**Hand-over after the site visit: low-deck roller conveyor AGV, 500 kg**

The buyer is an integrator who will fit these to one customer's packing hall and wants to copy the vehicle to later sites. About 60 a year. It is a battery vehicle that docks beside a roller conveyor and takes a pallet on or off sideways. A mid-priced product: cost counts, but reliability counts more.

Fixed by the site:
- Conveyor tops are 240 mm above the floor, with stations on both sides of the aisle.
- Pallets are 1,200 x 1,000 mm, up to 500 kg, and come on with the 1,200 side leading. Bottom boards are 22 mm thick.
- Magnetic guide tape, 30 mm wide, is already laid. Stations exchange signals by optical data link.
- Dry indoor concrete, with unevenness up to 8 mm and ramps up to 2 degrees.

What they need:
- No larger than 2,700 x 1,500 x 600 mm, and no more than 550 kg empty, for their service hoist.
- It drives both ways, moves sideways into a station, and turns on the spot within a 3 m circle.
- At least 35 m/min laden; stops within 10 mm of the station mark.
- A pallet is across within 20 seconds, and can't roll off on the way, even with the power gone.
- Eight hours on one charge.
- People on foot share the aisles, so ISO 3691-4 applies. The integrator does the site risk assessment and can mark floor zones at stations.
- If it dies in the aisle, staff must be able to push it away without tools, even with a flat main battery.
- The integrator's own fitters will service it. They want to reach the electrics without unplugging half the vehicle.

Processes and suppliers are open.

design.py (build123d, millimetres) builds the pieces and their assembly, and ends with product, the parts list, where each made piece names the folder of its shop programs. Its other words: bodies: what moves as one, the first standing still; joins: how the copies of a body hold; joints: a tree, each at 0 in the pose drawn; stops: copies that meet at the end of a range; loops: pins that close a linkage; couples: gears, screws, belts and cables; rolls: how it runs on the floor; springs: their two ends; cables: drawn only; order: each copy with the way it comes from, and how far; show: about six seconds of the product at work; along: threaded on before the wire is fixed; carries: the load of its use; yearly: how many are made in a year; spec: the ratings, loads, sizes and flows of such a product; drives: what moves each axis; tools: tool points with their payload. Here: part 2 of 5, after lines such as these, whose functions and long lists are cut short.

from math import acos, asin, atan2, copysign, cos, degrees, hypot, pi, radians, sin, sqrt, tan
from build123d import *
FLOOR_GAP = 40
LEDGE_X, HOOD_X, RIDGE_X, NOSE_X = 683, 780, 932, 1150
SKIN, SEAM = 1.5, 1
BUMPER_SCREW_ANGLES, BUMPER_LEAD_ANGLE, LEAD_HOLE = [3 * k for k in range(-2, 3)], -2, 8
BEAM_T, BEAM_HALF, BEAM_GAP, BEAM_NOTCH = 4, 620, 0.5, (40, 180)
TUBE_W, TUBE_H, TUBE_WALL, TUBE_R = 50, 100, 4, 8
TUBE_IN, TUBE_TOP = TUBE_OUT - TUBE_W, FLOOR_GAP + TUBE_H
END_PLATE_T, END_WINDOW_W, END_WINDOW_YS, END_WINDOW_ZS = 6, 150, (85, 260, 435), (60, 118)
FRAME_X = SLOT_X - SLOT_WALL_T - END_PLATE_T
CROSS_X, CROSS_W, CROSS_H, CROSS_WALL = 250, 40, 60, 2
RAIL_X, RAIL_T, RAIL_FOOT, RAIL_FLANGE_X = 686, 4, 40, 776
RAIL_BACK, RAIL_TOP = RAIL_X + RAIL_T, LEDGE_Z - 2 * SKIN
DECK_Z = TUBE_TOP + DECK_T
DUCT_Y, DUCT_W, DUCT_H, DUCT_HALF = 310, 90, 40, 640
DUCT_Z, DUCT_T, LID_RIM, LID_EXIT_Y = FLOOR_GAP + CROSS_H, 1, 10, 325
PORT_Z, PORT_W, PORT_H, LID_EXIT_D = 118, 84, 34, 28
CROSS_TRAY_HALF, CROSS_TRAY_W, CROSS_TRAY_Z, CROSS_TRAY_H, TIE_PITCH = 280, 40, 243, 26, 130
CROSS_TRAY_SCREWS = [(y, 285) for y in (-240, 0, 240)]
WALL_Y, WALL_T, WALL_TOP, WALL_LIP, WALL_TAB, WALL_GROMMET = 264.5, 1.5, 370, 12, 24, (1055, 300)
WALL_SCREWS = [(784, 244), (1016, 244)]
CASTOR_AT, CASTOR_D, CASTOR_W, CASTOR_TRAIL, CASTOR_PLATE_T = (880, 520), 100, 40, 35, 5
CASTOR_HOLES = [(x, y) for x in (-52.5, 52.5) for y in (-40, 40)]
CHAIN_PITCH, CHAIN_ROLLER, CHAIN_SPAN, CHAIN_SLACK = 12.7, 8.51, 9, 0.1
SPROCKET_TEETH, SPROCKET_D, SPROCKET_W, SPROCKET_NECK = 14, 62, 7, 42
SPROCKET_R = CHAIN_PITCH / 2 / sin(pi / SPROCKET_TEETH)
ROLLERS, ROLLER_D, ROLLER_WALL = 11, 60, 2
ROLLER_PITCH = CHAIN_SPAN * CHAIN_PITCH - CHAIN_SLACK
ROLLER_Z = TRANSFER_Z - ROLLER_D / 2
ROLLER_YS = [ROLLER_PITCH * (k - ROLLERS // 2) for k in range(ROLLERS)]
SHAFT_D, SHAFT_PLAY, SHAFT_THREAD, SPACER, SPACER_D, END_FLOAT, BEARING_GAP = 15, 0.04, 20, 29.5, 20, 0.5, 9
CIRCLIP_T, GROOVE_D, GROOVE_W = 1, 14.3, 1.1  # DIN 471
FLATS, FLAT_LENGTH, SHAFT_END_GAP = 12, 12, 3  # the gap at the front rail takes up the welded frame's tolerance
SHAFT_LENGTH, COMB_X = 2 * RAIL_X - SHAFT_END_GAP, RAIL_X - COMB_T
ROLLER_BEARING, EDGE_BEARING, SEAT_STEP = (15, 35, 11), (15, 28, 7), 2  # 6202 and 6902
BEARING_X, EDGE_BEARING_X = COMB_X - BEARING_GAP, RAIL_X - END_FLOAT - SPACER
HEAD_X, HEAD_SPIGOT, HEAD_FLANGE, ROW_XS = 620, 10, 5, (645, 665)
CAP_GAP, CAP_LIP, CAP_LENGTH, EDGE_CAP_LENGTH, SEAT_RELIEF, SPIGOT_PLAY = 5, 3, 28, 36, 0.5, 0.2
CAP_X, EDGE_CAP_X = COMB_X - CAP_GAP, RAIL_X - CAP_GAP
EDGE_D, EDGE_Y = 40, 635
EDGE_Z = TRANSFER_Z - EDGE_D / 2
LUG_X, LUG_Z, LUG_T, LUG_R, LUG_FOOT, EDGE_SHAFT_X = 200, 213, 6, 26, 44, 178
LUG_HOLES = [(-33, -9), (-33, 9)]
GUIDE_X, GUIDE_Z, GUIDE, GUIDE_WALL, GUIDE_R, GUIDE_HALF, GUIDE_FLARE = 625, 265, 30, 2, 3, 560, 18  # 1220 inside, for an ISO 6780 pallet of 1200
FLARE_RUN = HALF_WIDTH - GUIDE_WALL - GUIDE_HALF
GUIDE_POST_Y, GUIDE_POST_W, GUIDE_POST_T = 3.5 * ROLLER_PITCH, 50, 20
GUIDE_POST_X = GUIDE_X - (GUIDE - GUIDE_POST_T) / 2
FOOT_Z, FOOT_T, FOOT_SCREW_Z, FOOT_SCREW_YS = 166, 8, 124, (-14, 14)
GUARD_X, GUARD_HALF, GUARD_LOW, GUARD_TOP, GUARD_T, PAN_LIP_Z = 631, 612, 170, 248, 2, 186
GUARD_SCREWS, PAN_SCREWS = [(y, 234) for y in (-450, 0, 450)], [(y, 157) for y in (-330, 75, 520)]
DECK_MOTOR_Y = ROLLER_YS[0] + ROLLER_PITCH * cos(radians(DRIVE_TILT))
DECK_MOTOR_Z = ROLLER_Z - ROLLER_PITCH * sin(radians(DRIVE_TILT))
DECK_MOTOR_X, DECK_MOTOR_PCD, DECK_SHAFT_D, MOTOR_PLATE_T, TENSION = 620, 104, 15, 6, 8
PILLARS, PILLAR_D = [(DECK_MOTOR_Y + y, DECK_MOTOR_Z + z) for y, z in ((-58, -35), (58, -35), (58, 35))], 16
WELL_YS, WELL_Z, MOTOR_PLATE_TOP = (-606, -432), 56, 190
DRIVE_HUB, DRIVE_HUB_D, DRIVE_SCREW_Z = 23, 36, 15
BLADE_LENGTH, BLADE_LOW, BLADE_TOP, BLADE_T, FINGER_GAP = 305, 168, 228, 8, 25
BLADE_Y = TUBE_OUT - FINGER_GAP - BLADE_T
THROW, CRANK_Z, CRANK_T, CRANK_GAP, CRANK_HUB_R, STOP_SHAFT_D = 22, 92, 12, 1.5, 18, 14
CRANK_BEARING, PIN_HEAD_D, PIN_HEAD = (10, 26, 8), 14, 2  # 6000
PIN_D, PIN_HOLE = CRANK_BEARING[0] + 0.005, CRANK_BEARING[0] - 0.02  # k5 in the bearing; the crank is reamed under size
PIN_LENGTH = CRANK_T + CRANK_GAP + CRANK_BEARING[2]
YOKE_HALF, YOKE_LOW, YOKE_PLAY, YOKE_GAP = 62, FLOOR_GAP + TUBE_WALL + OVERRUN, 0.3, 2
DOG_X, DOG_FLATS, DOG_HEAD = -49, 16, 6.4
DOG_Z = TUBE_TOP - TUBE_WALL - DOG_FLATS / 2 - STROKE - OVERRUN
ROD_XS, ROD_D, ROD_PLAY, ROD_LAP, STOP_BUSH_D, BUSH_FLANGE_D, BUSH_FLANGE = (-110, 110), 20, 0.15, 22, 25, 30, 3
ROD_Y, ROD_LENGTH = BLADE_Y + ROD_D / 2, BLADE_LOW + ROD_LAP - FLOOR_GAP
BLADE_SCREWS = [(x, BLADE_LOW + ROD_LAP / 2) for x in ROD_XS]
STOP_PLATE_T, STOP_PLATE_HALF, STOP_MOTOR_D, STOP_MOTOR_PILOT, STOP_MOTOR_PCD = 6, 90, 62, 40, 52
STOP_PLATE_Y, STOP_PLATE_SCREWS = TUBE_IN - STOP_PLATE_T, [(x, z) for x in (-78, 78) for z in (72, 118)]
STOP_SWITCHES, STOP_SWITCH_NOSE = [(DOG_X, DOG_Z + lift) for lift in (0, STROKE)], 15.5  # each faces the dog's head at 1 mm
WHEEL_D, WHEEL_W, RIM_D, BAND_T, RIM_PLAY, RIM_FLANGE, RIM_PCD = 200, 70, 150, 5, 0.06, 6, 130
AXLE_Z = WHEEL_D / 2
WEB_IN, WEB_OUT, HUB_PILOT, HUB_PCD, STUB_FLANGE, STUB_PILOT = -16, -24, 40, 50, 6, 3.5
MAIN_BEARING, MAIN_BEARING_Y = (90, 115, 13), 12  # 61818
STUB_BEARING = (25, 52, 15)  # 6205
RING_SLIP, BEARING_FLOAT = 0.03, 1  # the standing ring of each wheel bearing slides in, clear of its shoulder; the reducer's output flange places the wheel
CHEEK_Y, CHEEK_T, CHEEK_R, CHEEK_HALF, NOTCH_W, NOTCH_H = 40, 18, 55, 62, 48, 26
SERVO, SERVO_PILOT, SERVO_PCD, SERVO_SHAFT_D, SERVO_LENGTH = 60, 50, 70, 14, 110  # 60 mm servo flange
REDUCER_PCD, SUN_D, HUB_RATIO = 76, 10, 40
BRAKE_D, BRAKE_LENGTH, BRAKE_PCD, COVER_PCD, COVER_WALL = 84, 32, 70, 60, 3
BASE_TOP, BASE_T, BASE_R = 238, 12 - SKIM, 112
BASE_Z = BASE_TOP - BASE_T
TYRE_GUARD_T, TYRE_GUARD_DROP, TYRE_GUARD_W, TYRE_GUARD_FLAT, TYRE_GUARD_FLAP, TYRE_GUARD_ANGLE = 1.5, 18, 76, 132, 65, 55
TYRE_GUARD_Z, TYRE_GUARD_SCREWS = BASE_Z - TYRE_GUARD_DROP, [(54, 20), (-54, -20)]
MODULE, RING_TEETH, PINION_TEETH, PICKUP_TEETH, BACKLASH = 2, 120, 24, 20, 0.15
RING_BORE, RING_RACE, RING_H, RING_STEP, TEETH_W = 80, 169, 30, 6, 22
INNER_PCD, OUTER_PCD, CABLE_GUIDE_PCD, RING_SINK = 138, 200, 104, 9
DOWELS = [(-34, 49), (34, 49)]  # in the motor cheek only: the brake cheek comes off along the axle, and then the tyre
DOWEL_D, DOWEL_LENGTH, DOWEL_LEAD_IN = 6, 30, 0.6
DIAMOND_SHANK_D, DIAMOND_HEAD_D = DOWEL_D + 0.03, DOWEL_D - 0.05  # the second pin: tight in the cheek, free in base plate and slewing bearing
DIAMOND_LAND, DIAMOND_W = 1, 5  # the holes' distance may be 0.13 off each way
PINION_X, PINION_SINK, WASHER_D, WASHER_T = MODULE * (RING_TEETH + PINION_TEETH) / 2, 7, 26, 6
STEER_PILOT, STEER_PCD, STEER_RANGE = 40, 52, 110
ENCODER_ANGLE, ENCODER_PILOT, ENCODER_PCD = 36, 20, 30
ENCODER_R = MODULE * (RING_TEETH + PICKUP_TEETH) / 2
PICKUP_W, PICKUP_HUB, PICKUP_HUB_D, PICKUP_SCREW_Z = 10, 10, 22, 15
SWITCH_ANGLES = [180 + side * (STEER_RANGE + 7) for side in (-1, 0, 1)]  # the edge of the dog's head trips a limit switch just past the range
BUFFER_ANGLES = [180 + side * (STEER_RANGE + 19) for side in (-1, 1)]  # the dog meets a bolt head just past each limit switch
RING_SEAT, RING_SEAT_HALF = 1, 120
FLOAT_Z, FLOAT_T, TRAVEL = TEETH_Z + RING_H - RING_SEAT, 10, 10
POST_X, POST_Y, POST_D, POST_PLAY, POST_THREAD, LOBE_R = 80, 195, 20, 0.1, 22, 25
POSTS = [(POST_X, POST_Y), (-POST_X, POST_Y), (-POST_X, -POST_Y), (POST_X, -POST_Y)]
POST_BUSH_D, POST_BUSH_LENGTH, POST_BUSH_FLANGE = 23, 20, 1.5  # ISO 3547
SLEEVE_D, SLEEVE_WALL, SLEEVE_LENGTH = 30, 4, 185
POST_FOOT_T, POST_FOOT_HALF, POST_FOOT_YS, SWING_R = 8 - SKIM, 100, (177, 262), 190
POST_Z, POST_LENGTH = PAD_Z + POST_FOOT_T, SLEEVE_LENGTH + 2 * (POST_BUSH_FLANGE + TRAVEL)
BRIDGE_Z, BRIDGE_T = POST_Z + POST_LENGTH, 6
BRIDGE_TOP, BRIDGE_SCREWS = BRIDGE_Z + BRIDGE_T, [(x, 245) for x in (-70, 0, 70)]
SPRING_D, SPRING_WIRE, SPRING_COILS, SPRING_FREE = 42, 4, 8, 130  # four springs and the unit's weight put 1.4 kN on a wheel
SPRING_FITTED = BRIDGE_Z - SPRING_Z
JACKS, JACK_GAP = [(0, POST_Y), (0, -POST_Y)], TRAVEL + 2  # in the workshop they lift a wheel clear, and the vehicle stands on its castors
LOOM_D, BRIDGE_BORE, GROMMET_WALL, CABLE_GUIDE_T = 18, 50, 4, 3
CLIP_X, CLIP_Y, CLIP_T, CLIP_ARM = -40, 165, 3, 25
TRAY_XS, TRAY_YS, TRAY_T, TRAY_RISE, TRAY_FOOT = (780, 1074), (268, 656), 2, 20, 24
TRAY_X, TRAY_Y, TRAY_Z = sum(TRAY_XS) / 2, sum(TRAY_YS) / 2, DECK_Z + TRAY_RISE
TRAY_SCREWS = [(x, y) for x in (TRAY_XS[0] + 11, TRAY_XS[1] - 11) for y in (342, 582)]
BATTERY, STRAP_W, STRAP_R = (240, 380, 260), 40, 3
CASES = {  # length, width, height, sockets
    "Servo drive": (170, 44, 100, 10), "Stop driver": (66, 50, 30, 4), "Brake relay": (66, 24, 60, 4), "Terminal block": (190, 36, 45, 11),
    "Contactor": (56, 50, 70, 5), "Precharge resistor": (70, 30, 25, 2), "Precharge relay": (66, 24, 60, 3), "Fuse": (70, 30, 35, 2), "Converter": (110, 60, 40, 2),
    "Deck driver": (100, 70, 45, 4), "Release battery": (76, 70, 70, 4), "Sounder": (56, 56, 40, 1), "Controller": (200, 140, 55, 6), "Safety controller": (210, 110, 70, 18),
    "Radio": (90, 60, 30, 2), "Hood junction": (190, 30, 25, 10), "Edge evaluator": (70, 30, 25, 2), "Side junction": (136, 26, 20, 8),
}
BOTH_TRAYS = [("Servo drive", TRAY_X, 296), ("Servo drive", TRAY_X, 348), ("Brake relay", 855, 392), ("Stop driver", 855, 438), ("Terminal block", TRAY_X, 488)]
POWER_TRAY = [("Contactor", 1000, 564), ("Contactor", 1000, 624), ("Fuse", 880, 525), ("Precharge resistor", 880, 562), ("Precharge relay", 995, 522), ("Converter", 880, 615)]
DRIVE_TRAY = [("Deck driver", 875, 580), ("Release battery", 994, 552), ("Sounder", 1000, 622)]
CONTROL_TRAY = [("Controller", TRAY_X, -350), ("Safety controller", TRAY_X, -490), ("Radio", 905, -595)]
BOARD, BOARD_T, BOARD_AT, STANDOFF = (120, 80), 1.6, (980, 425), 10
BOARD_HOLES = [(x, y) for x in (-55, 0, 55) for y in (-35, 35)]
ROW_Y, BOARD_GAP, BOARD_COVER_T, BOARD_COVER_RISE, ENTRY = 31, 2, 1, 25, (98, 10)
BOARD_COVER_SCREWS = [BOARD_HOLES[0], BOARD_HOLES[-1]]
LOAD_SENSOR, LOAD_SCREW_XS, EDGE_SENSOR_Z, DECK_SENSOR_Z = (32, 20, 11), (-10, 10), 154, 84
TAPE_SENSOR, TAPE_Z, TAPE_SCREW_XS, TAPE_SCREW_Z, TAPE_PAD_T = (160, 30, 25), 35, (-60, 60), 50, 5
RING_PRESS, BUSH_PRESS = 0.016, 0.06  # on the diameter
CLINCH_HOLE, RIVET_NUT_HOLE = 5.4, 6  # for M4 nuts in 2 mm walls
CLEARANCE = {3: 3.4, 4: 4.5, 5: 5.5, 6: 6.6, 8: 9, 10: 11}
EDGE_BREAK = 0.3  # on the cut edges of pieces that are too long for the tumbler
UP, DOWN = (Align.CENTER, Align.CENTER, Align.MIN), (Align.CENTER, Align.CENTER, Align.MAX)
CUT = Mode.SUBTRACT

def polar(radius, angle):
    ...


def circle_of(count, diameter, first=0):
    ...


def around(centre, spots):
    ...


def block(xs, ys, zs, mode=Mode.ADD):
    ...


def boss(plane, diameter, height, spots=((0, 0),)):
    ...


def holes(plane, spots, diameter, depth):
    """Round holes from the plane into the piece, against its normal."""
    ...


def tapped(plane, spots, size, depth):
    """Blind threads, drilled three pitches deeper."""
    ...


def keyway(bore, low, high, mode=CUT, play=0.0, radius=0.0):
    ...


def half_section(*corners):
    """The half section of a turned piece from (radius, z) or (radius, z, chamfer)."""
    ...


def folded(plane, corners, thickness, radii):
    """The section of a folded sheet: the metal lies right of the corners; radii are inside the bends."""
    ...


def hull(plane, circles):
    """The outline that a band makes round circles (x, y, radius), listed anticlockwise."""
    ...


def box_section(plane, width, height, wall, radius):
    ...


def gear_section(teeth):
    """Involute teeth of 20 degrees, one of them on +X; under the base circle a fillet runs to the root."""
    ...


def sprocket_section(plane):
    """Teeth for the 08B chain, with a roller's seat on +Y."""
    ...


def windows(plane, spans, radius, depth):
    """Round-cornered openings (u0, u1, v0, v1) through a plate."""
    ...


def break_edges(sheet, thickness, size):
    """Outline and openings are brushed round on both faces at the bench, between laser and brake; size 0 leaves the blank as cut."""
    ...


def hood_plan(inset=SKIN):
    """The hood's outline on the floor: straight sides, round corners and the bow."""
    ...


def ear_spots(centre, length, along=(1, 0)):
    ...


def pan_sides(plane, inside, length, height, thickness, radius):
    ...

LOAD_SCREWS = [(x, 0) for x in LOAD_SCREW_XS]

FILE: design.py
def make_bumper_beam(edge_break=EDGE_BREAK):
    """Stands behind the apron and takes a bump into the end plate; the tape sensor hangs in its notch."""
    back, (deep, wide) = FRAME_X + END_PLATE_T, BEAM_NOTCH
    with BuildPart() as beam:
        extrude(hood_plan(SKIN + BEAM_GAP), BEAM_T, dir=(0, 0, 1))
        block((back, NOSE_X), (-BEAM_HALF, BEAM_HALF), (0, BEAM_T), Mode.INTERSECT)
        windows(Plane.XY, [(back - deep, back + deep, -wide / 2, wide / 2)], 8, BEAM_T)
        break_edges(beam, BEAM_T, edge_break)
    return beam.part


DUCT_SCREWS = [(-CROSS_X, 0), (CROSS_X, 0)]


def make_duct():
    with BuildPart() as duct:
        pan_sides(Plane.YZ, DUCT_W, 2 * DUCT_HALF, DUCT_H, DUCT_T, DUCT_T)
        holes(Plane.XY, DUCT_SCREWS, CLEARANCE[4], DUCT_T)
    return duct.part


def make_duct_lid(edge_break=EDGE_BREAK):
    """Lies rims down; the leads to the deck leave by its grommet."""
    with BuildPart() as lid:
        pan_sides(Plane.YZ, DUCT_W + 4 * DUCT_T, 2 * DUCT_HALF, LID_RIM, DUCT_T, DUCT_T)
        holes(Plane.XY, DUCT_SCREWS, CLEARANCE[4], DUCT_T)
        holes(Plane.XY, [(0, DUCT_Y - LID_EXIT_Y)], LID_EXIT_D + 2 * GROMMET_WALL, DUCT_T)
        break_edges(lid, DUCT_T, edge_break)
    return lid.part


def make_cross_tray():
    """Takes the leads across a wheel well, behind the rail; its front wall keeps them from the steering gears, and its slots take their ties."""
    back, top = RAIL_BACK + DUCT_T, CROSS_TRAY_SCREWS[0][1] + 6
    corners = [(back, top), (back, CROSS_TRAY_Z), (back + CROSS_TRAY_W, CROSS_TRAY_Z), (back + CROSS_TRAY_W, CROSS_TRAY_Z + CROSS_TRAY_H)]
    with BuildPart() as channel:
        extrude(folded(Plane.XZ, corners, DUCT_T, DUCT_T), CROSS_TRAY_HALF, both=True)
        holes(Plane.YZ.offset(back), CROSS_TRAY_SCREWS, CLEARANCE[4], DUCT_T)
        with BuildSketch(Plane.XY.offset(CROSS_TRAY_Z)):
            with Locations((back + CROSS_TRAY_W / 2, 0)), GridLocations(CROSS_TRAY_W - 14, TIE_PITCH, 2, 5):
                SlotOverall(8, 3, rotation=90)
        extrude(amount=-DUCT_T, mode=CUT)
    return channel.part


def make_left_well_wall():
    """Parts the wheel well from the electrics. It stands on two tabs, and steps down under the rail's flange and the cross tray."""
    start, end, top, foot = RAIL_BACK + 2, FRAME_X - 2, WALL_TOP - WALL_T, DECK_Z + WALL_T
    (first, screw_y), (second, _) = WALL_SCREWS
    corners = [(screw_y - 9, foot), (WALL_Y, foot), (WALL_Y, top), (WALL_Y - WALL_LIP, top)]
    with BuildPart() as wall:
        extrude(folded(Plane.YZ.offset(start), corners, WALL_T, WALL_T), end - start, dir=(1, 0, 0))
        for xs in ((start, first - WALL_TAB / 2), (first + WALL_TAB / 2, second - WALL_TAB / 2), (second + WALL_TAB / 2, end)):
            block(xs, (0, TUBE_IN), (DECK_Z, foot + 2 * WALL_T), CUT)
        block((start, HOOD_X + 4), (0, TUBE_IN), (RAIL_TOP - RAIL_T - 2, WALL_TOP), CUT)
        block((start, start + CROSS_TRAY_W + 2), (0, TUBE_IN), (CROSS_TRAY_Z - DUCT_T - 2, WALL_TOP), CUT)
        holes(Plane.XY.offset(foot), WALL_SCREWS, CLEARANCE[5], WALL_T)
        holes(Plane.XZ.offset(-WALL_Y), [WALL_GROMMET], LOOM_D + 2 * GROMMET_WALL, WALL_T)
    return wall.part


def make_right_well_wall():
    with BuildPart() as wall:
        add(mirror(make_left_well_wall(), Plane.XZ, mode=Mode.PRIVATE))
    return wall.part


# Roller deck

def plain_tube(outside, inside, length):
    with BuildPart() as tube:
        with BuildSketch():
            Circle(outside / 2)
            Circle(inside / 2, mode=CUT)
        extrude(amount=length)
    return tube.part


ROLLER_LENGTH = HEAD_X + CAP_X - CAP_LIP
EDGE_LENGTH = EDGE_CAP_X - LUG_X - CAP_GAP - 2 * CAP_LIP


def make_roller_tube():
    return plain_tube(ROLLER_D, ROLLER_D - 2 * ROLLER_WALL, ROLLER_LENGTH)


def make_edge_tube():
    return plain_tube(EDGE_D, EDGE_D - 2 * ROLLER_WALL, EDGE_LENGTH)


def tapped_bar(diameter, length, depth, top, bottom=None):
    with BuildPart() as bar:
        Cylinder(diameter / 2, length, align=UP)
        tapped(Plane.XY.offset(length), [(0, 0)], top, depth)
        if bottom:
            tapped(Plane.YX, [(0, 0)], bottom, depth)
    return bar.part


SHAFT_START = RAIL_X - SHAFT_LENGTH
GROOVE_ZS = [x - SHAFT_START for x in (BEARING_X - ROLLER_BEARING[2] - GROOVE_W, BEARING_X)]


def make_roller_shaft():
    """Flats at both ends lie in the combs. One screw draws the sprocket end to its rail, and two circlips hold that bearing, so the sprockets stay in line."""
    with BuildPart() as shaft:
        add(tapped_bar(SHAFT_D - SHAFT_PLAY, SHAFT_LENGTH, SHAFT_THREAD, 8))
        for side in (-1, 1):
            for start in (0, SHAFT_LENGTH - FLAT_LENGTH):
                block((side * FLATS / 2, side * SHAFT_D), (-SHAFT_D, SHAFT_D), (start, start + FLAT_LENGTH), CUT)
        for z in GROOVE_ZS:
            revolve(half_section((GROOVE_D / 2, z), (SHAFT_D, z), (SHAFT_D, z + GROOVE_W), (GROOVE_D / 2, z + GROOVE_W)), Axis.Z, mode=CUT)
    return shaft.part


def make_edge_shaft():
    return tapped_bar(SHAFT_D - SHAFT_PLAY, RAIL_X - EDGE_SHAFT_X, SHAFT_THREAD, 8)


def make_spacer():
    outside, bore = SPACER_D / 2, SHAFT_D / 2 + 0.1
    with BuildPart() as spacer:
        revolve(half_section((bore, 0, 0.3), (outside, 0, 0.3), (outside, SPACER, 0.3), (bore, SPACER, 0.3)), Axis.Z)
    return spacer.part


def bearing_cap(tube_d, bearing, sunk, length, relief=0):
    """Welded to the tube at its lip; z = 0 is its outer face. With a relief, the bore is wider up to the bearing."""
    spigot, seat, front = (tube_d - SPIGOT_PLAY) / 2 - ROLLER_WALL, (bearing[1] - RING_PRESS) / 2, bearing[2] - sunk
    mouth = [(seat, front), (seat + relief, front + 2 * relief)] if relief else []
    with BuildPart() as cap:
        revolve(half_section((seat + relief, 0, 0.8), (tube_d / 2, 0, 1), (tube_d / 2, -CAP_LIP), (spigot, -CAP_LIP), (spigot, -length, 1),
                             (seat - SEAT_STEP, -length, 0.5), (seat - SEAT_STEP, -sunk), (seat, -sunk), *mouth), Axis.Z)
    return cap.part


CAP_SEAT, EDGE_CAP_SEAT = CAP_X - BEARING_X + ROLLER_BEARING[2], EDGE_CAP_X - EDGE_BEARING_X + EDGE_BEARING[2]


def make_roller_cap():
    return bearing_cap(ROLLER_D, ROLLER_BEARING, CAP_SEAT, CAP_LENGTH)


def make_edge_cap():
    """The thin bearing sits 22 from the seam, beyond its shrinkage."""
    return bearing_cap(EDGE_D, EDGE_BEARING, EDGE_CAP_SEAT, EDGE_CAP_LENGTH, SEAT_RELIEF)


ROW_ZS = [x - HEAD_X - SPROCKET_W / 2 for x in ROW_XS]
HEAD_LENGTH = BEARING_X - HEAD_X


def make_sprocket_head(teeth=True):
    """Two sprocket rows and a bearing seat, welded into the tube; z = 0 is the tube's end."""
    spigot, neck = (ROLLER_D - SPIGOT_PLAY) / 2 - ROLLER_WALL, SPROCKET_NECK / 2
    seat, sunk = (ROLLER_BEARING[1] - RING_PRESS) / 2, HEAD_LENGTH - ROLLER_BEARING[2]
    with BuildPart() as head:
        revolve(half_section((seat - SEAT_STEP, -HEAD_SPIGOT, 0.5), (spigot, -HEAD_SPIGOT, 1), (spigot, 0), (ROLLER_D / 2, 0),
                             (ROLLER_D / 2, HEAD_FLANGE), (neck, HEAD_FLANGE), (neck, HEAD_LENGTH), (seat, HEAD_LENGTH, 0.5), (seat, sunk),
                             (seat - SEAT_STEP, sunk)), Axis.Z)
        for z in ROW_ZS:
            with BuildSketch(Plane.XY.offset(z)):
                add(sprocket_section(Plane.XY)) if teeth else Circle(SPROCKET_D / 2)
                Circle(neck - 1, mode=CUT)
            extrude(amount=SPROCKET_W, dir=(0, 0, 1))
    return head.part


def make_drive_sprocket(teeth=True):
    with BuildPart() as sprocket:
        with BuildSketch():
            add(sprocket_section(Plane.XY)) if teeth else Circle(SPROCKET_D / 2)
        extrude(amount=SPROCKET_W, dir=(0, 0, 1))
        revolve(half_section((0, 0), (DRIVE_HUB_D / 2, 0), (DRIVE_HUB_D / 2, DRIVE_HUB, 1), (0, DRIVE_HUB)), Axis.Z)
        revolve(half_section((0, 0), (DECK_SHAFT_D / 2 + 0.5, 0), (DECK_SHAFT_D / 2, 0.5), (DECK_SHAFT_D / 2, DRIVE_HUB), (0, DRIVE_HUB)), Axis.Z, mode=CUT)
        if teeth:
            keyway(DECK_SHAFT_D, 0, DRIVE_HUB)
            holes(Plane.YZ.offset(DRIVE_HUB_D / 2), [(0, DRIVE_SCREW_Z)], 4, DRIVE_HUB_D / 2)
    return sprocket.part


def make_chain():
    """An endless loop round two sprockets, the first on the origin and the second on +X."""
    step, half = 360 / SPROCKET_TEETH, SPROCKET_TEETH // 2
    pins = [Vector(*polar(SPROCKET_R, 90 + step * k)) for k in range(half)] + [Vector(CHAIN_PITCH * k, -SPROCKET_R) for k in range(CHAIN_SPAN)]
    pins += [Vector(ROLLER_PITCH, 0) - pin for pin in pins]
    links = [Location((a + b) / 2, degrees(atan2((b - a).Y, (b - a).X))) for a, b in zip(pins, pins[1:] + pins[:1])]
    with BuildPart() as chain:
        for first, inside, height in ((0, 3.9, 11.8), (1, 5.5, 10.9)):
            with BuildSketch(Plane.XY.offset(inside), Plane.XY.offset(-inside - 1.6)):
                with Locations(*links[first::2]):
                    SlotCenterToCenter(CHAIN_PITCH, height)
            extrude(amount=1.6)
        with Locations(*pins):
            Cylinder(CHAIN_ROLLER / 2, 7.8)
    return chain.part


def make_chain_guard():
    """Covers the chains from above and at both ends; its comb reaches down between the rollers."""
    corners = [(GUARD_X, GUARD_LOW + GUARD_T), (GUARD_X, GUARD_TOP), (RAIL_X, GUARD_TOP), (RAIL_X, ROLLER_Z + SPACER_D / 2 + 4)]
    ends = [(-GUARD_HALF, GUARD_LOW), (-GUARD_HALF, GUARD_TOP), (GUARD_HALF, GUARD_TOP), (GUARD_HALF, GUARD_LOW)]
    with BuildPart() as guard:
        extrude(folded(Plane.XZ, corners, GUARD_T, GUARD_T), GUARD_HALF - 2 * GUARD_T, both=True)
        extrude(folded(Plane.YZ.offset(GUARD_X + 2 * GUARD_T), ends, GUARD_T, GUARD_T), RAIL_X - GUARD_X - 4 * GUARD_T, dir=(1, 0, 0))
        with BuildSketch(Plane.YZ.offset(GUARD_X)):
            with Locations(*[(y, (ROLLER_Z + GUARD_LOW) / 2) for y in ROLLER_YS]):
                SlotCenterToCenter(ROLLER_Z - GUARD_LOW, SPROCKET_NECK + 4, rotation=90)
        extrude(amount=GUARD_T, mode=CUT)
        holes(Plane.YZ.offset(RAIL_X), GUARD_SCREWS, CLINCH_HOLE, GUARD_T)
    return guard.part


def make_chain_pan():
    """Closes the chain run from below, and its lip the comb's slots; lip and flange clear the guide rail's posts and feet."""
    low, start, lip = PAN_SCREWS[0][1] - 7, WELL_YS[1] + GUARD_T, GUARD_X - 0.5
    corners = [(lip, PAN_LIP_Z), (lip, GUARD_LOW), (RAIL_X, GUARD_LOW), (RAIL_X, low)]
    with BuildPart() as pan:
        extrude(folded(Plane.XZ.offset(-start), corners, GUARD_T, GUARD_T), GUARD_HALF - start, dir=(0, 1, 0))
        for y in (-GUIDE_POST_Y, GUIDE_POST_Y):
            for xs in ((lip - GUARD_T, lip + 2 * GUARD_T), (RAIL_X - 3 * GUARD_T, RAIL_X)):
                block(xs, (y - GUIDE_POST_W / 2 - 6, y + GUIDE_POST_W / 2 + 6), (low, PAN_LIP_Z), CUT)
        holes(Plane.YZ.offset(RAIL_X), PAN_SCREWS, CLEARANCE[4], GUARD_T)
    return pan.part


PILLAR_X = DECK_MOTOR_X + MOTOR_PLATE_T
PILLAR_LENGTH, PILLAR_THREAD = RAIL_X - GUARD_T - PILLAR_X, 17


def make_drive_guard():
    """A three-sided well round the drive sprocket; the pillars clamp its back to the rail."""
    back, rim, top, (near, far) = RAIL_X - GUARD_T, PILLAR_X + 2, GUARD_LOW - 1, WELL_YS
    with BuildPart() as guard:
        extrude(folded(Plane.XY.offset(WELL_Z + GUARD_T), [(rim, near), (back, near), (back, far), (rim, far)], GUARD_T, GUARD_T), top - WELL_Z - GUARD_T, dir=(0, 0, 1))
        extrude(folded(Plane.XZ.offset(-near - GUARD_T), [(rim, WELL_Z), (back, WELL_Z), (back, top)], GUARD_T, GUARD_T), far - near - 2 * GUARD_T, dir=(0, 1, 0))
        holes(Plane.YZ.offset(RAIL_X), PILLARS, CLEARANCE[8], GUARD_T)
    return guard.part


def make_lug():
    """Holds an edge roller's inner end; x = 0 is the face toward the roller."""
    centre = LUG_Z - TUBE_TOP
    with BuildPart() as lug:
        extrude(folded(Plane.XZ, [(-LUG_FOOT, LUG_T), (-LUG_T, LUG_T), (-LUG_T, centre)], LUG_T, 8), LUG_R, both=True)
        boss(Plane.YZ.offset(-LUG_T), 2 * LUG_R, LUG_T, [(0, centre)])
        holes(Plane.YZ, [(0, EDGE_Z - TUBE_TOP)], SHAFT_D + 0.3, LUG_T)
        holes(Plane.XY.offset(LUG_T), LUG_HOLES, CLEARANCE[5], LUG_T)
    return lug.part


def mitred_tube(start, end, start_mitre, end_mitre):
    with BuildPart() as tube:
        extrude(box_section(Plane.YZ.offset(start - GUIDE), GUIDE, GUIDE, GUIDE_WALL, GUIDE_R), end - start + 2 * GUIDE)
        split(bisect_by=Plane((start, 0, 0), z_dir=(*polar(1, -start_mitre), 0)))
        split(bisect_by=Plane((end, 0, 0), z_dir=(*polar(-1, -end_mitre), 0)))
    return tube.part


FLARE_LENGTH = FLARE_RUN / cos(radians(GUIDE_FLARE))


def make_guide_tube():
    return mitred_tube(-GUIDE_HALF, GUIDE_HALF, -GUIDE_FLARE / 2, GUIDE_FLARE / 2)


def make_guide_flare():
    return mitred_tube(0, FLARE_LENGTH, -GUIDE_FLARE / 2, -GUIDE_FLARE)


def make_guide_cap():
    with BuildPart() as cap:
        with BuildSketch():
            RectangleRounded(GUIDE / cos(radians(GUIDE_FLARE)), GUIDE, GUIDE_R)
        extrude(amount=GUIDE_WALL)
    return cap.part


GUIDE_POST_LENGTH = GUIDE_Z - GUIDE / 2 - FOOT_Z


def make_guide_post():
    with BuildPart() as post:
        extrude(box_section(Plane.XY, GUIDE_POST_T, GUIDE_POST_W, GUIDE_WALL, GUIDE_R), GUIDE_POST_LENGTH)
    return post.part


def make_guide_foot():
    with BuildPart() as foot:
        extrude(folded(Plane.XZ, [(GUIDE_X - GUIDE / 2 - 6, FOOT_Z), (RAIL_X, FOOT_Z), (RAIL_X, FOOT_SCREW_Z - 12)], FOOT_T, 15), GUIDE_POST_W / 2, both=True)
        holes(Plane.YZ.offset(RAIL_X), [(y, FOOT_SCREW_Z) for y in FOOT_SCREW_YS], 6, FOOT_T)
        holes(Plane.XY.offset(FOOT_Z), [(GUIDE_POST_X, 0)], 10, FOOT_T)  # vents the post
    return foot.part


DECK_MOTOR_SCREWS = circle_of(4, DECK_MOTOR_PCD, 45)


def make_motor_plate():
    """Stands on three pillars; its slots let the gearmotor drop to tension the chain, and its top follows two rollers."""
    face = Plane.YZ.offset(PILLAR_X)
    with BuildPart() as plate:
        with BuildSketch(face) as outline:
            with Locations((sum(WELL_YS) / 2, (WELL_Z + MOTOR_PLATE_TOP) / 2)):
                Rectangle(WELL_YS[1] - WELL_YS[0] + 2 * GUARD_T, MOTOR_PLATE_TOP - WELL_Z)
            with Locations(*[(y, ROLLER_Z) for y in ROLLER_YS[:2]]):
                Circle((ROLLER_D + TENSION) / 2 + 3, mode=CUT)
            fillet(outline.vertices(), 2)
            with Locations(*PILLARS):
                SlotCenterToCenter(TENSION, CLEARANCE[8], rotation=90, mode=CUT)
        extrude(amount=-MOTOR_PLATE_T)
        holes(face, [(DECK_MOTOR_Y, DECK_MOTOR_Z)], 40.3, MOTOR_PLATE_T)
        holes(face, around((DECK_MOTOR_Y, DECK_MOTOR_Z), DECK_MOTOR_SCREWS), 6, MOTOR_PLATE_T)
    return plate.part


def make_pillar():
    return tapped_bar(PILLAR_D, PILLAR_LENGTH, PILLAR_THREAD, 8, 8)


# Load stops

BLADE_FACE = Plane.XZ.offset(-BLADE_Y)


def yoke_slot(plane, stock=0):
    with BuildSketch(plane) as slot:
        with Locations((0, CRANK_Z - THROW)):
            SlotCenterToCenter(2 * (THROW + YOKE_GAP), CRANK_BEARING[1] + YOKE_PLAY - 2 * stock)
    return slot.sketch


def make_stop_blade(stock=0):
    """A bar on a stem that goes down into the side tube; the crank's bearing runs in the stem's slot, and drives it both ways."""
    half = [(YOKE_HALF, YOKE_LOW), (YOKE_HALF, BLADE_LOW), (BLADE_LENGTH / 2, BLADE_LOW), (BLADE_LENGTH / 2, BLADE_TOP)]
    with BuildPart() as blade:
        with BuildSketch(BLADE_FACE) as outline:
            Polygon(*half, *[(-x, z) for x, z in reversed(half)], align=None)
            for (x, z), radius in zip(half, (6, 4, 16, 6)):
                fillet([outline.vertices().sort_by_distance((side * x, z))[0] for side in (-1, 1)], radius)
        extrude(amount=-BLADE_T)
        extrude(yoke_slot(BLADE_FACE, stock), -BLADE_T, mode=CUT)
        holes(BLADE_FACE, BLADE_SCREWS, CLEARANCE[8], BLADE_T)
        holes(BLADE_FACE, [(DOG_X, DOG_Z)], 10, BLADE_T)
    return blade.part


def make_stop_rod(lapped=True):
    """The blade stands on its shoulder, and the load presses it on the flat."""
    shank, flat = (ROD_D - ROD_PLAY) / 2, BLADE_Y + BLADE_T - ROD_Y
    with BuildPart() as rod:
        revolve(half_section((0, 0), (shank, 0, 1), (shank, ROD_LENGTH, 1), (0, ROD_LENGTH)), Axis.Z)
        if lapped:
            block((-ROD_D, ROD_D), (-ROD_D, flat), (ROD_LENGTH - ROD_LAP, ROD_LENGTH), CUT)
            holes(Plane.XZ.offset(-flat), [(0, ROD_LENGTH - ROD_LAP / 2)], 8, ROD_D)
    return rod.part


def make_stop_bush():
    """Pressed through both walls of the side tube; z = 0 is the flange's underside."""
    inner, seat, flange = ROD_D / 2, (STOP_BUSH_D + BUSH_PRESS) / 2, BUSH_FLANGE_D / 2
    with BuildPart() as bush:
        revolve(half_section((inner, -TUBE_H), (seat, -TUBE_H, 1), (seat, 0), (flange, 0), (flange, BUSH_FLANGE, 0.5), (inner, BUSH_FLANGE, 0.5)), Axis.Z)
    return bush.part


STOP_MOTOR_SCREWS = around((0, CRANK_Z), circle_of(4, STOP_MOTOR_PCD, 45))


def make_stop_plate():
    """Closes the side tube's window, and carries the gearmotor and the sensors."""
    top = TUBE_TOP - 2
    with BuildPart() as plate:
        with BuildSketch(Plane.XZ):
            with Locations((0, (FLOOR_GAP + top) / 2)):
                RectangleRounded(2 * STOP_PLATE_HALF, top - FLOOR_GAP, 5)
            with Locations((0, top)):
                RectangleRounded(LOAD_SENSOR[0] + 6, 2 * (EDGE_SENSOR_Z - top) + LOAD_SENSOR[1], 5)
        extrude(amount=-STOP_PLATE_T)
        holes(Plane.XZ, [(0, CRANK_Z)], STOP_MOTOR_PILOT + 0.3, STOP_PLATE_T)
        holes(Plane.XZ, STOP_MOTOR_SCREWS, CLEARANCE[5], STOP_PLATE_T)
        holes(Plane.XZ, STOP_PLATE_SCREWS, CLEARANCE[6], STOP_PLATE_T)
        holes(Plane.XZ, STOP_SWITCHES, 8, STOP_PLATE_T)
        holes(Plane.XZ, [(x, TAPE_SCREW_Z) for x in TAPE_SCREW_XS], 5, STOP_PLATE_T)
        holes(Plane.XZ, around((0, EDGE_SENSOR_Z), LOAD_SCREWS), 4, STOP_PLATE_T)
    return plate.part


def make_crank(keyed=True):
    """Keyway and set screw lie on +X, the pin on -X."""
    with BuildPart() as crank:
        extrude(hull(Plane.XY, [(0, 0, CRANK_HUB_R), (-THROW, 0, CRANK_BEARING[0] + 2)]), CRANK_T, dir=(0, 0, 1))
        holes(Plane.XY.offset(CRANK_T), [(-THROW, 0)], PIN_HOLE, CRANK_T)
        holes(Plane.XY.offset(CRANK_T), [(0, 0)], STOP_SHAFT_D, CRANK_T)
        if keyed:
            bore_with_lead_in(STOP_SHAFT_D, CRANK_T)
            keyway(STOP_SHAFT_D, 0, CRANK_T)
            holes(Plane.YZ.offset(CRANK_HUB_R), [(0, CRANK_T / 2)], 4, CRANK_HUB_R)
    return crank.part


def make_crank_pin():
    """Pressed through the bearing into the crank; its head keeps the inner ring."""
    shank, head = PIN_D / 2, PIN_HEAD_D / 2
    with BuildPart() as pin:
        revolve(half_section((0, 0), (shank, 0, 0.8), (shank, PIN_LENGTH), (head, PIN_LENGTH), (head, PIN_LENGTH + PIN_HEAD, 0.5), (0, PIN_LENGTH + PIN_HEAD)), Axis.Z)
    return pin.part


# Steer-drive unit. The pieces on the axle have their z along it, toward the motor.

HUB_SCREWS, RIM_SCREWS = circle_of(6, HUB_PCD), circle_of(6, RIM_PCD)
SERVO_SCREWS, REDUCER_SCREWS = circle_of(4, SERVO_PCD, 45), circle_of(4, REDUCER_PCD)
BRAKE_SCREWS, COVER_SCREWS = circle_of(3, BRAKE_PCD, 30), circle_of(3, COVER_PCD, 90)
CHEEK_SCREWS, RING_SCREWS = circle_of(4, INNER_PCD, 45), circle_of(2, INNER_PCD)

SLEW_SCREWS, CABLE_GUIDE_SCREWS = circle_of(8, OUTER_PCD, 22.5), circle_of(4, CABLE_GUIDE_PCD)
STEER_SCREWS, ENCODER_SCREWS = circle_of(4, STEER_PCD, 45), circle_of(3, ENCODER_PCD)
ENCODER_AT = polar(ENCODER_R, ENCODER_ANGLE)
SWITCH_SPOTS, BUFFER_SPOTS = ([polar(OUTER_PCD / 2, angle) for angle in angles] for angles in (SWITCH_ANGLES, BUFFER_ANGLES))
CHEEK_OUT, CHEEK_TOP = CHEEK_Y + CHEEK_T, BASE_Z - AXLE_Z
CHEEK_THREAD, DOWEL_DEPTH = 20, 10
CHEEK_EDGE = Plane((0, CHEEK_TOP, 0), (1, 0, 0), (0, 1, 0))
CHEEK_POCKETS = [(side * 8, side * 44, 52, 82) for side in (-1, 1)]
CHEEK_POCKET_R, CHEEK_POCKET_DEPTH = 6, 6


def make_hub():
    rim, half, seat, pilot = (RIM_D - RIM_PLAY) / 2, WHEEL_W / 2, (MAIN_BEARING[1] - RING_PRESS) / 2, HUB_PILOT / 2
    with BuildPart() as hub:
        revolve(half_section((pilot, WEB_OUT, 0.5), (rim, WEB_OUT, 1), (rim, half, 1), (seat, half, 1),
                             (seat, MAIN_BEARING_Y), (seat - 3, MAIN_BEARING_Y), (seat - 3, WEB_IN), (pilot, WEB_IN, 0.5)), Axis.Z)
        holes(Plane.XY.offset(WEB_IN), HUB_SCREWS, CLEARANCE[6], WEB_IN - WEB_OUT)
        tapped(Plane((0, 0, WEB_OUT), (1, 0, 0), (0, 0, -1)), RIM_SCREWS, 6, 13)
    return hub.part


def make_stub_axle():
    bore, pilot, journal = SUN_D / 2 + 1, HUB_PILOT / 2 - 0.015, (STUB_BEARING[0] + RING_PRESS) / 2
    back, end = WEB_OUT - STUB_FLANGE, -CHEEK_Y - STUB_BEARING[2]
    with BuildPart() as axle:
        revolve(half_section((bore, end), (journal, end, 1), (journal, -CHEEK_Y), (journal + 3, -CHEEK_Y), (journal + 3, back), (33, back, 0.5),
                             (33, WEB_OUT), (pilot, WEB_OUT), (pilot, WEB_OUT + STUB_PILOT, 0.5), (bore, WEB_OUT + STUB_PILOT)), Axis.Z)
        holes(Plane.XY.offset(WEB_OUT), HUB_SCREWS, CLEARANCE[6], STUB_FLANGE)
    return axle.part


def cheek_outline():
    """About the axle, with y upward; the cables pass through the notch."""
    with BuildSketch() as outline:
        add(hull(Plane.XY, [(0, 0, CHEEK_R), (CHEEK_HALF - 3, CHEEK_TOP - 3, 3), (3 - CHEEK_HALF, CHEEK_TOP - 3, 3)]))
        with Locations((0, CHEEK_TOP)):
            RectangleRounded(NOTCH_W, 2 * NOTCH_H, 10, mode=CUT)
    return outline.sketch


def cheek():
    """z = 0 is the face toward the wheel."""
    with BuildPart() as plate:
        extrude(cheek_outline(), CHEEK_T, dir=(0, 0, 1))
        windows(Plane.XY.offset(CHEEK_T), CHEEK_POCKETS, CHEEK_POCKET_R, CHEEK_POCKET_DEPTH)
        tapped(CHEEK_EDGE, [(x, CHEEK_Y - y) for x, y in CHEEK_SCREWS if y > 0], 8, CHEEK_THREAD)
    return plate.part


def bore_with_lead_in(diameter, depth):
    revolve(half_section((0, 0), (diameter / 2 + 0.5, 0), (diameter / 2, 0.5), (diameter / 2, depth), (0, depth)), Axis.Z, mode=CUT)


def make_motor_cheek():
    with BuildPart() as plate:
        add(cheek())
        bore_with_lead_in(SERVO_PILOT, CHEEK_T)
        holes(CHEEK_EDGE, [(x, CHEEK_Y - y) for x, y in DOWELS], DOWEL_D, DOWEL_DEPTH + 1)
        holes(Plane.XY.offset(CHEEK_T), SERVO_SCREWS, 5, CHEEK_T)
        holes(Plane.XY.offset(CHEEK_T), REDUCER_SCREWS, CLEARANCE[6], CHEEK_T)
    return plate.part


BRAKE_CHEEK_BORE, STUB_SEAT = STUB_BEARING[1] - 6, (STUB_BEARING[1] + RING_SLIP, STUB_BEARING[2] + BEARING_FLOAT)


def make_brake_cheek():
    with BuildPart() as plate:
        add(cheek())
        bore_with_lead_in(*STUB_SEAT)
        holes(Plane.XY.offset(CHEEK_T), [(0, 0)], BRAKE_CHEEK_BORE, CHEEK_T)
        holes(Plane.XY.offset(CHEEK_T), BRAKE_SCREWS, 5, CHEEK_T)
    return plate.part


BRAKE_LEAD_Z = 20
BRAKE_LEAD = Plane((0, BRAKE_D / 2 + 1 + COVER_WALL, BRAKE_LEAD_Z), (1, 0, 0), (0, 1, 0))


def make_brake_cover():
    inside, top = BRAKE_D / 2 + 1, BRAKE_LENGTH + COVER_WALL
    with BuildPart() as cover:
        revolve(half_section((0, BRAKE_LENGTH), (inside, BRAKE_LENGTH), (inside, 0.5, 0.5), (inside + COVER_WALL, 0.5, 0.5), (inside + COVER_WALL, top, 2), (0, top)), Axis.Z)
        holes(Plane.XY.offset(top), COVER_SCREWS, CLEARANCE[4], COVER_WALL)
        holes(BRAKE_LEAD, [(0, 0)], LEAD_HOLE, 2 * COVER_WALL)
    return cover.part


def make_base_plate():
    top = Plane.XY.offset(BASE_T)
    with BuildPart() as plate:
        extrude(hull(Plane.XY, [(0, 0, BASE_R), (PINION_X, 0, 33), (*ENCODER_AT, 25)]), BASE_T, dir=(0, 0, 1))
        holes(top, [(0, 0)], RING_BORE + 4, BASE_T)
        holes(top, [(PINION_X, 0)], STEER_PILOT, BASE_T)
        holes(top, around((PINION_X, 0), STEER_SCREWS), CLEARANCE[5], BASE_T)
        holes(top, [ENCODER_AT], ENCODER_PILOT, BASE_T)
        holes(top, around(ENCODER_AT, ENCODER_SCREWS), CLEARANCE[3], BASE_T)
        holes(top, CHEEK_SCREWS, CLEARANCE[8], BASE_T)
        holes(top, RING_SCREWS + SWITCH_SPOTS + BUFFER_SPOTS, 8, BASE_T)
        holes(top, DOWELS, DOWEL_D, BASE_T)
        holes(top, TYRE_GUARD_SCREWS, 4, BASE_T)
    return plate.part


def diamond():
    """The four flats of the diamond pin's head; they leave a land at each end of y."""
    land = sqrt((DIAMOND_HEAD_D / 2) ** 2 - (DIAMOND_LAND / 2) ** 2)
    tip = land * DIAMOND_W / (DIAMOND_W - DIAMOND_LAND)
    with BuildSketch() as section:
        Polygon((DIAMOND_W / 2, 0), (0, tip), (-DIAMOND_W / 2, 0), (0, -tip), align=None)
    return section.sketch


def make_diamond_pin():
    """Its round shank is pressed into the motor cheek with the relieved sides toward the dowel; the two lands clock base plate and slewing bearing."""
    shank, head = DIAMOND_SHANK_D / 2, DIAMOND_HEAD_D / 2
    with BuildPart() as pin:
        revolve(half_section((0, 0), (shank, 0, DOWEL_LEAD_IN), (shank, DOWEL_DEPTH), (head, DOWEL_DEPTH), (head, DOWEL_LENGTH, DOWEL_LEAD_IN), (0, DOWEL_LENGTH)), Axis.Z)
        with BuildSketch(Plane.XY.offset(DOWEL_DEPTH)):
            Circle(DOWEL_D)
            add(diamond(), mode=CUT)
        extrude(amount=DOWEL_LENGTH - DOWEL_DEPTH, mode=CUT)
    return pin.part


def make_tyre_guard():
    """A mudguard between the cheeks; the leads lie on it, away from the tread. z = 0 is its top."""
    half, (run, drop) = TYRE_GUARD_FLAT / 2, polar(TYRE_GUARD_FLAP, -TYRE_GUARD_ANGLE)
    with BuildPart() as guard:
        extrude(folded(Plane.XZ, [(-half - run, drop), (-half, 0), (half, 0), (half + run, drop)], TYRE_GUARD_T, TYRE_GUARD_T), TYRE_GUARD_W / 2, both=True)
        holes(Plane.XY, TYRE_GUARD_SCREWS, CLEARANCE[4], TYRE_GUARD_T)
    return guard.part


def make_pinion(teeth=True):
    with BuildPart() as pinion:
        with BuildSketch():
            add(gear_section(PINION_TEETH)) if teeth else Circle(MODULE * (PINION_TEETH + 2) / 2)
        extrude(amount=TEETH_W, dir=(0, 0, 1))
        bore_with_lead_in(SERVO_SHAFT_D, TEETH_W)
        holes(Plane.XY.offset(TEETH_W), [(0, 0)], WASHER_D + 2, PINION_SINK)
        if teeth:
            keyway(SERVO_SHAFT_D, 0, TEETH_W)
    return pinion.part


def make_end_washer():
    return plain_tube(WASHER_D, CLEARANCE[6], WASHER_T)


def make_pickup_gear(teeth=True):
    """Turns the absolute encoder."""
    with BuildPart() as gear:
        with BuildSketch():
            add(gear_section(PICKUP_TEETH)) if teeth else Circle(MODULE * (PICKUP_TEETH + 2) / 2)
        extrude(amount=PICKUP_W, dir=(0, 0, 1))
        boss(Plane.XY, PICKUP_HUB_D, PICKUP_W + PICKUP_HUB)
        bore_with_lead_in(6, PICKUP_W + PICKUP_HUB)
        if teeth:
            holes(Plane.YZ.offset(PICKUP_HUB_D / 2), [(0, PICKUP_SCREW_Z)], 4, PICKUP_HUB_D / 2)
    return gear.part


def make_cable_guide():
    with BuildPart() as guide:
        extrude(hull(Plane.XY, [(x, y, 8) for x, y in CABLE_GUIDE_SCREWS]), CABLE_GUIDE_T, dir=(0, 0, 1))
        holes(Plane.XY.offset(CABLE_GUIDE_T), [(0, 0)], LOOM_D + 2 * GROMMET_WALL, CABLE_GUIDE_T)
        holes(Plane.XY.offset(CABLE_GUIDE_T), CABLE_GUIDE_SCREWS, CLEARANCE[4], CABLE_GUIDE_T)
    return guide.part


LOBES = [(x, y, LOBE_R) for x, y in POSTS]


def make_floating_plate(faced=True):
    """The slewing ring's seat is faced after the sleeves are welded in, square to their bores."""
    top = Plane.XY.offset(FLOAT_T)
    with BuildPart() as plate:
        middle = (0, 0, OUTER_PCD / 2 + 14)
        extrude(hull(Plane.XY, [middle, *LOBES[:2], middle, *LOBES[2:]]), FLOAT_T, dir=(0, 0, 1))
        holes(top, [(0, 0)], RING_RACE - 3, FLOAT_T)
        windows(top, [(-55, 55, side * 116, side * 175) for side in (-1, 1)], 20, FLOAT_T)
        holes(top, POSTS, SLEEVE_D + SPIGOT_PLAY, FLOAT_T)
        holes(top, SLEW_SCREWS, CLEARANCE[8], FLOAT_T)
        holes(top, JACKS, 10, FLOAT_T)
        if faced:
            block((-OUTER_PCD, OUTER_PCD), (-RING_SEAT_HALF, RING_SEAT_HALF), (0, RING_SEAT), CUT)
    return plate.part


def make_post_sleeve():
    """Welded into the floating plate, and then reamed right through in one pass; a bush at each end spreads the wheel's tilting moment."""
    return plain_tube(SLEEVE_D, POST_BUSH_D, SLEEVE_LENGTH)


def make_post_bush():
    """z = 0 is the flange's underside; the sizes are those of the fitted bush."""
    inner, seat, flange = POST_D / 2, POST_BUSH_D / 2, SLEEVE_D / 2
    with BuildPart() as bush:
        revolve(half_section((inner, -POST_BUSH_LENGTH, 0.3), (seat, -POST_BUSH_LENGTH, 0.6), (seat, 0), (flange, 0), (flange, POST_BUSH_FLANGE),
                             (inner, POST_BUSH_FLANGE, 0.8)), Axis.Z)
    return bush.part


def make_post():
    """Held at both ends, between foot and bridge; it takes its place from its bushes before its screws are tightened."""
    shank = (POST_D - POST_PLAY) / 2
    with BuildPart() as post:
        revolve(half_section((0, 0), (shank, 0, 0.8), (shank, POST_LENGTH, 0.8), (0, POST_LENGTH)), Axis.Z)
        for end in (Plane.YX, Plane.XY.offset(POST_LENGTH)):
            tapped(end, [(0, 0)], 10, POST_THREAD)
    return post.part


def make_post_foot():
    """Ground on both faces, it stands two posts square on a seat pad; its hollow clears the steered motors."""
    top, (near, far) = Plane.XY.offset(POST_FOOT_T), POST_FOOT_YS
    with BuildPart() as foot:
        with BuildSketch() as outline:
            with Locations((0, (near + far) / 2)):
                Rectangle(2 * POST_FOOT_HALF, far - near)
            Circle(SWING_R, mode=CUT)
            fillet(outline.vertices(), 8)
        extrude(amount=POST_FOOT_T)
        holes(top, POSTS[:2], CLEARANCE[10], POST_FOOT_T)
        holes(top, BRIDGE_SCREWS, CLEARANCE[8], POST_FOOT_T)
    return foot.part


def make_spring():
    return plain_tube(SPRING_D, SPRING_D - 2 * SPRING_WIRE, SPRING_FITTED)


def hat(plane, foot, half, low, high, thickness, radius):
    """A top-hat section by its outer face."""
    corners = [(-foot, low + thickness), (-half, low + thickness), (-half, high), (half, high), (half, low + thickness), (foot, low + thickness)]
    return folded(plane, corners, thickness, radius)


BRIDGE_FEET, CLIP_SCREW = [(x, side * y) for side in (-1, 1) for x, y in BRIDGE_SCREWS], (CLIP_X + CLIP_ARM, CLIP_Y)


def make_bridge():
    """Ties the posts' heads and seats the springs; a key reaches the cheek screws through it."""
    top = Plane.XY.offset(BRIDGE_T)
    with BuildPart() as bridge:
        extrude(hull(Plane.XY, LOBES), BRIDGE_T, dir=(0, 0, 1))
        holes(top, [(0, 0)], BRIDGE_BORE + 2 * GROMMET_WALL, BRIDGE_T)
        holes(top, POSTS, CLEARANCE[10], BRIDGE_T)
        holes(top, JACKS, CLEARANCE[10] + 1, BRIDGE_T)
        holes(top, CHEEK_SCREWS, 16, BRIDGE_T)
        holes(top, [CLIP_SCREW], 6, BRIDGE_T)
        windows(top, [(-65, 65, side * 68, side * 150) for side in (-1, 1)], 20, BRIDGE_T)
    return bridge.part


# Trays and the I/O board

def case_screws(cases):
    return [spot for name, x, y in cases for spot in ear_spots((x, y), CASES[name][0])]


def tray(cases, side=1, board=True):
    middle = Plane((TRAY_X, side * TRAY_Y, 0), (1, 0, 0), (0, -1, 0))
    half = (TRAY_XS[1] - TRAY_XS[0]) / 2
    with BuildPart() as plate:
        extrude(hat(middle, half, half - TRAY_FOOT, DECK_Z, TRAY_Z, TRAY_T, TRAY_T), (TRAY_YS[1] - TRAY_YS[0]) / 2, both=True)
        holes(Plane.XY.offset(DECK_Z + TRAY_T), [(x, side * y) for x, y in TRAY_SCREWS], CLEARANCE[6], TRAY_T)
        holes(Plane.XY.offset(TRAY_Z), case_screws(cases), CLINCH_HOLE, TRAY_T)
        if board:
            holes(Plane.XY.offset(TRAY_Z), around(BOARD_AT, BOARD_HOLES), 4.2, TRAY_T)
    return plate.part


def make_power_tray():
    return tray(BOTH_TRAYS + POWER_TRAY)


def make_drive_tray():
    return tray(BOTH_TRAYS + DRIVE_TRAY)


def make_control_tray():
    return tray(CONTROL_TRAY, side=-1, board=False)


def make_battery_tray():
    with BuildPart() as pan:
        pan_sides(Plane.YZ, BATTERY[1] + 2 * TRAY_T, TRAY_XS[1] - TRAY_XS[0], 30, TRAY_T, TRAY_T)
        holes(Plane.XY, [(x - TRAY_X, y - TRAY_Y) for x, y in TRAY_SCREWS], CLEARANCE[6], TRAY_T)
        holes(Plane.XY, around((CASTOR_AT[0] - TRAY_X, TRAY_Y - CASTOR_AT[1]), CASTOR_HOLES), 12, TRAY_T)  # clear the castor's screws
    return pan.part


STRAP_FOOT, STRAP_HALF = (TRAY_XS[1] - TRAY_XS[0]) / 2, BATTERY[0] / 2 + TRAY_T + 0.5


def make_battery_strap():
    with BuildPart() as strap:
        extrude(hat(Plane.XZ, STRAP_FOOT, STRAP_HALF, 0, BATTERY[2] + TRAY_T, TRAY_T, STRAP_R), STRAP_W / 2, both=True)
        holes(Plane.XY.offset(TRAY_T), [(x - TRAY_X, 0) for x, _ in TRAY_SCREWS[::2]], CLEARANCE[6], TRAY_T)
    return strap.part


def make_io_board():
    with BuildPart() as board:
        with BuildSketch():
            RectangleRounded(*BOARD, 2)
            with Locations(*BOARD_HOLES):
                Circle(1.6, mode=CUT)
        extrude(amount=BOARD_T)
    return board.part


BOARD_Z = TRAY_Z - TRAY_T + STANDOFF
BOARD_COVER_Z = BOARD_Z + BOARD_T + BOARD_COVER_RISE


def make_board_cover():
    """Lies rims down over the I/O board; the leads rise through a strip over each row of plugs."""
    (length, width), depth = [side + 2 * BOARD_GAP for side in BOARD], BOARD_COVER_Z - TRAY_Z - 0.5
    with BuildPart() as cover:
        pan_sides(Plane.XZ, length, width - 2 * BOARD_COVER_T, depth, BOARD_COVER_T, BOARD_COVER_T)
        pan_sides(Plane.YZ, width, length - 2 * BOARD_COVER_T, depth, BOARD_COVER_T, BOARD_COVER_T)
        holes(Plane.XY, [(x, -y) for x, y in BOARD_COVER_SCREWS], CLEARANCE[3], BOARD_COVER_T)
        with BuildSketch():
            with Locations((0, -ROW_Y), (0, ROW_Y)):
                SlotOverall(*ENTRY)
        extrude(amount=-BOARD_COVER_T, mode=CUT)
    return cover.part


def make_sensor_pad():
    """Keeps a tape sensor off the steel."""
    with BuildPart() as pad:
        with BuildSketch():
            RectangleRounded(TAPE_SENSOR[0], 20, 3)
        extrude(amount=TAPE_PAD_T)
        holes(Plane.XY.offset(TAPE_PAD_T), [(x, 0) for x in TAPE_SCREW_XS], CLEARANCE[5], TAPE_PAD_T)
    return pad.part


# Standard parts

HEADS = {"ISO4762": {3: (5.5, 3, 2.5), 4: (7, 4, 3), 5: (8.5, 5, 4), 6: (10, 6, 5), 8: (13, 8, 6), 10: (16, 10, 8)},
         "ISO7380": {4: (7.6, 2.2, 2.5), 5: (9.5, 2.75, 3), 6: (10.5, 3.3, 4), 8: (14, 4.4, 5)},
         "ISO4017": {8: (13, 5.3, 0), 10: (DOG_FLATS, DOG_HEAD, 0)}, "ISO4026": {4: (4, 0, 2)}}  # diameter, height, key


def make_screw(name):
    standard, size = name.split(" M")
    diameter, length = map(int, size.split("x"))
    head, height, socket = HEADS[standard][diameter]
    shank = [(0, -length), (diameter / 2, -length, diameter / 10)]
    crown = {"ISO4762": [(diameter / 2, 0), (head / 2, 0), (head / 2, height, diameter / 10)],
             "ISO7380": [(diameter / 2, 0), (head / 2, 0), (head / 2, 0.15 * height), (0.4 * head, 0.6 * height), (0.24 * head, height)]}
    with BuildPart() as screw:
        revolve(half_section(*shank, *crown.get(standard, [(diameter / 2, height)]), (0, height)), Axis.Z)
        with BuildSketch(Plane.XY.offset(height)):
            RegularPolygon((socket or head) / 2, 6, major_radius=False)
        extrude(amount=-0.45 * diameter if socket else -height, mode=CUT if socket else Mode.ADD)
    return screw.part


def make_washer():
    return plain_tube(16, 8.4, 1.6)


def make_m10_nut():
    with BuildPart() as nut:
        with BuildSketch():
            RegularPolygon(8, 6, major_radius=False)
            Circle(5, mode=CUT)
        extrude(amount=8.4)
    return nut.part


def make_clinch_nut():
    with BuildPart() as nut:
        revolve(half_section((2, -0.9), (CLINCH_HOLE / 2, -0.9), (CLINCH_HOLE / 2, 0), (3.95, 0), (3.95, 2), (2, 2)), Axis.Z)
    return nut.part


RIVET_NUT_LENGTH = 9
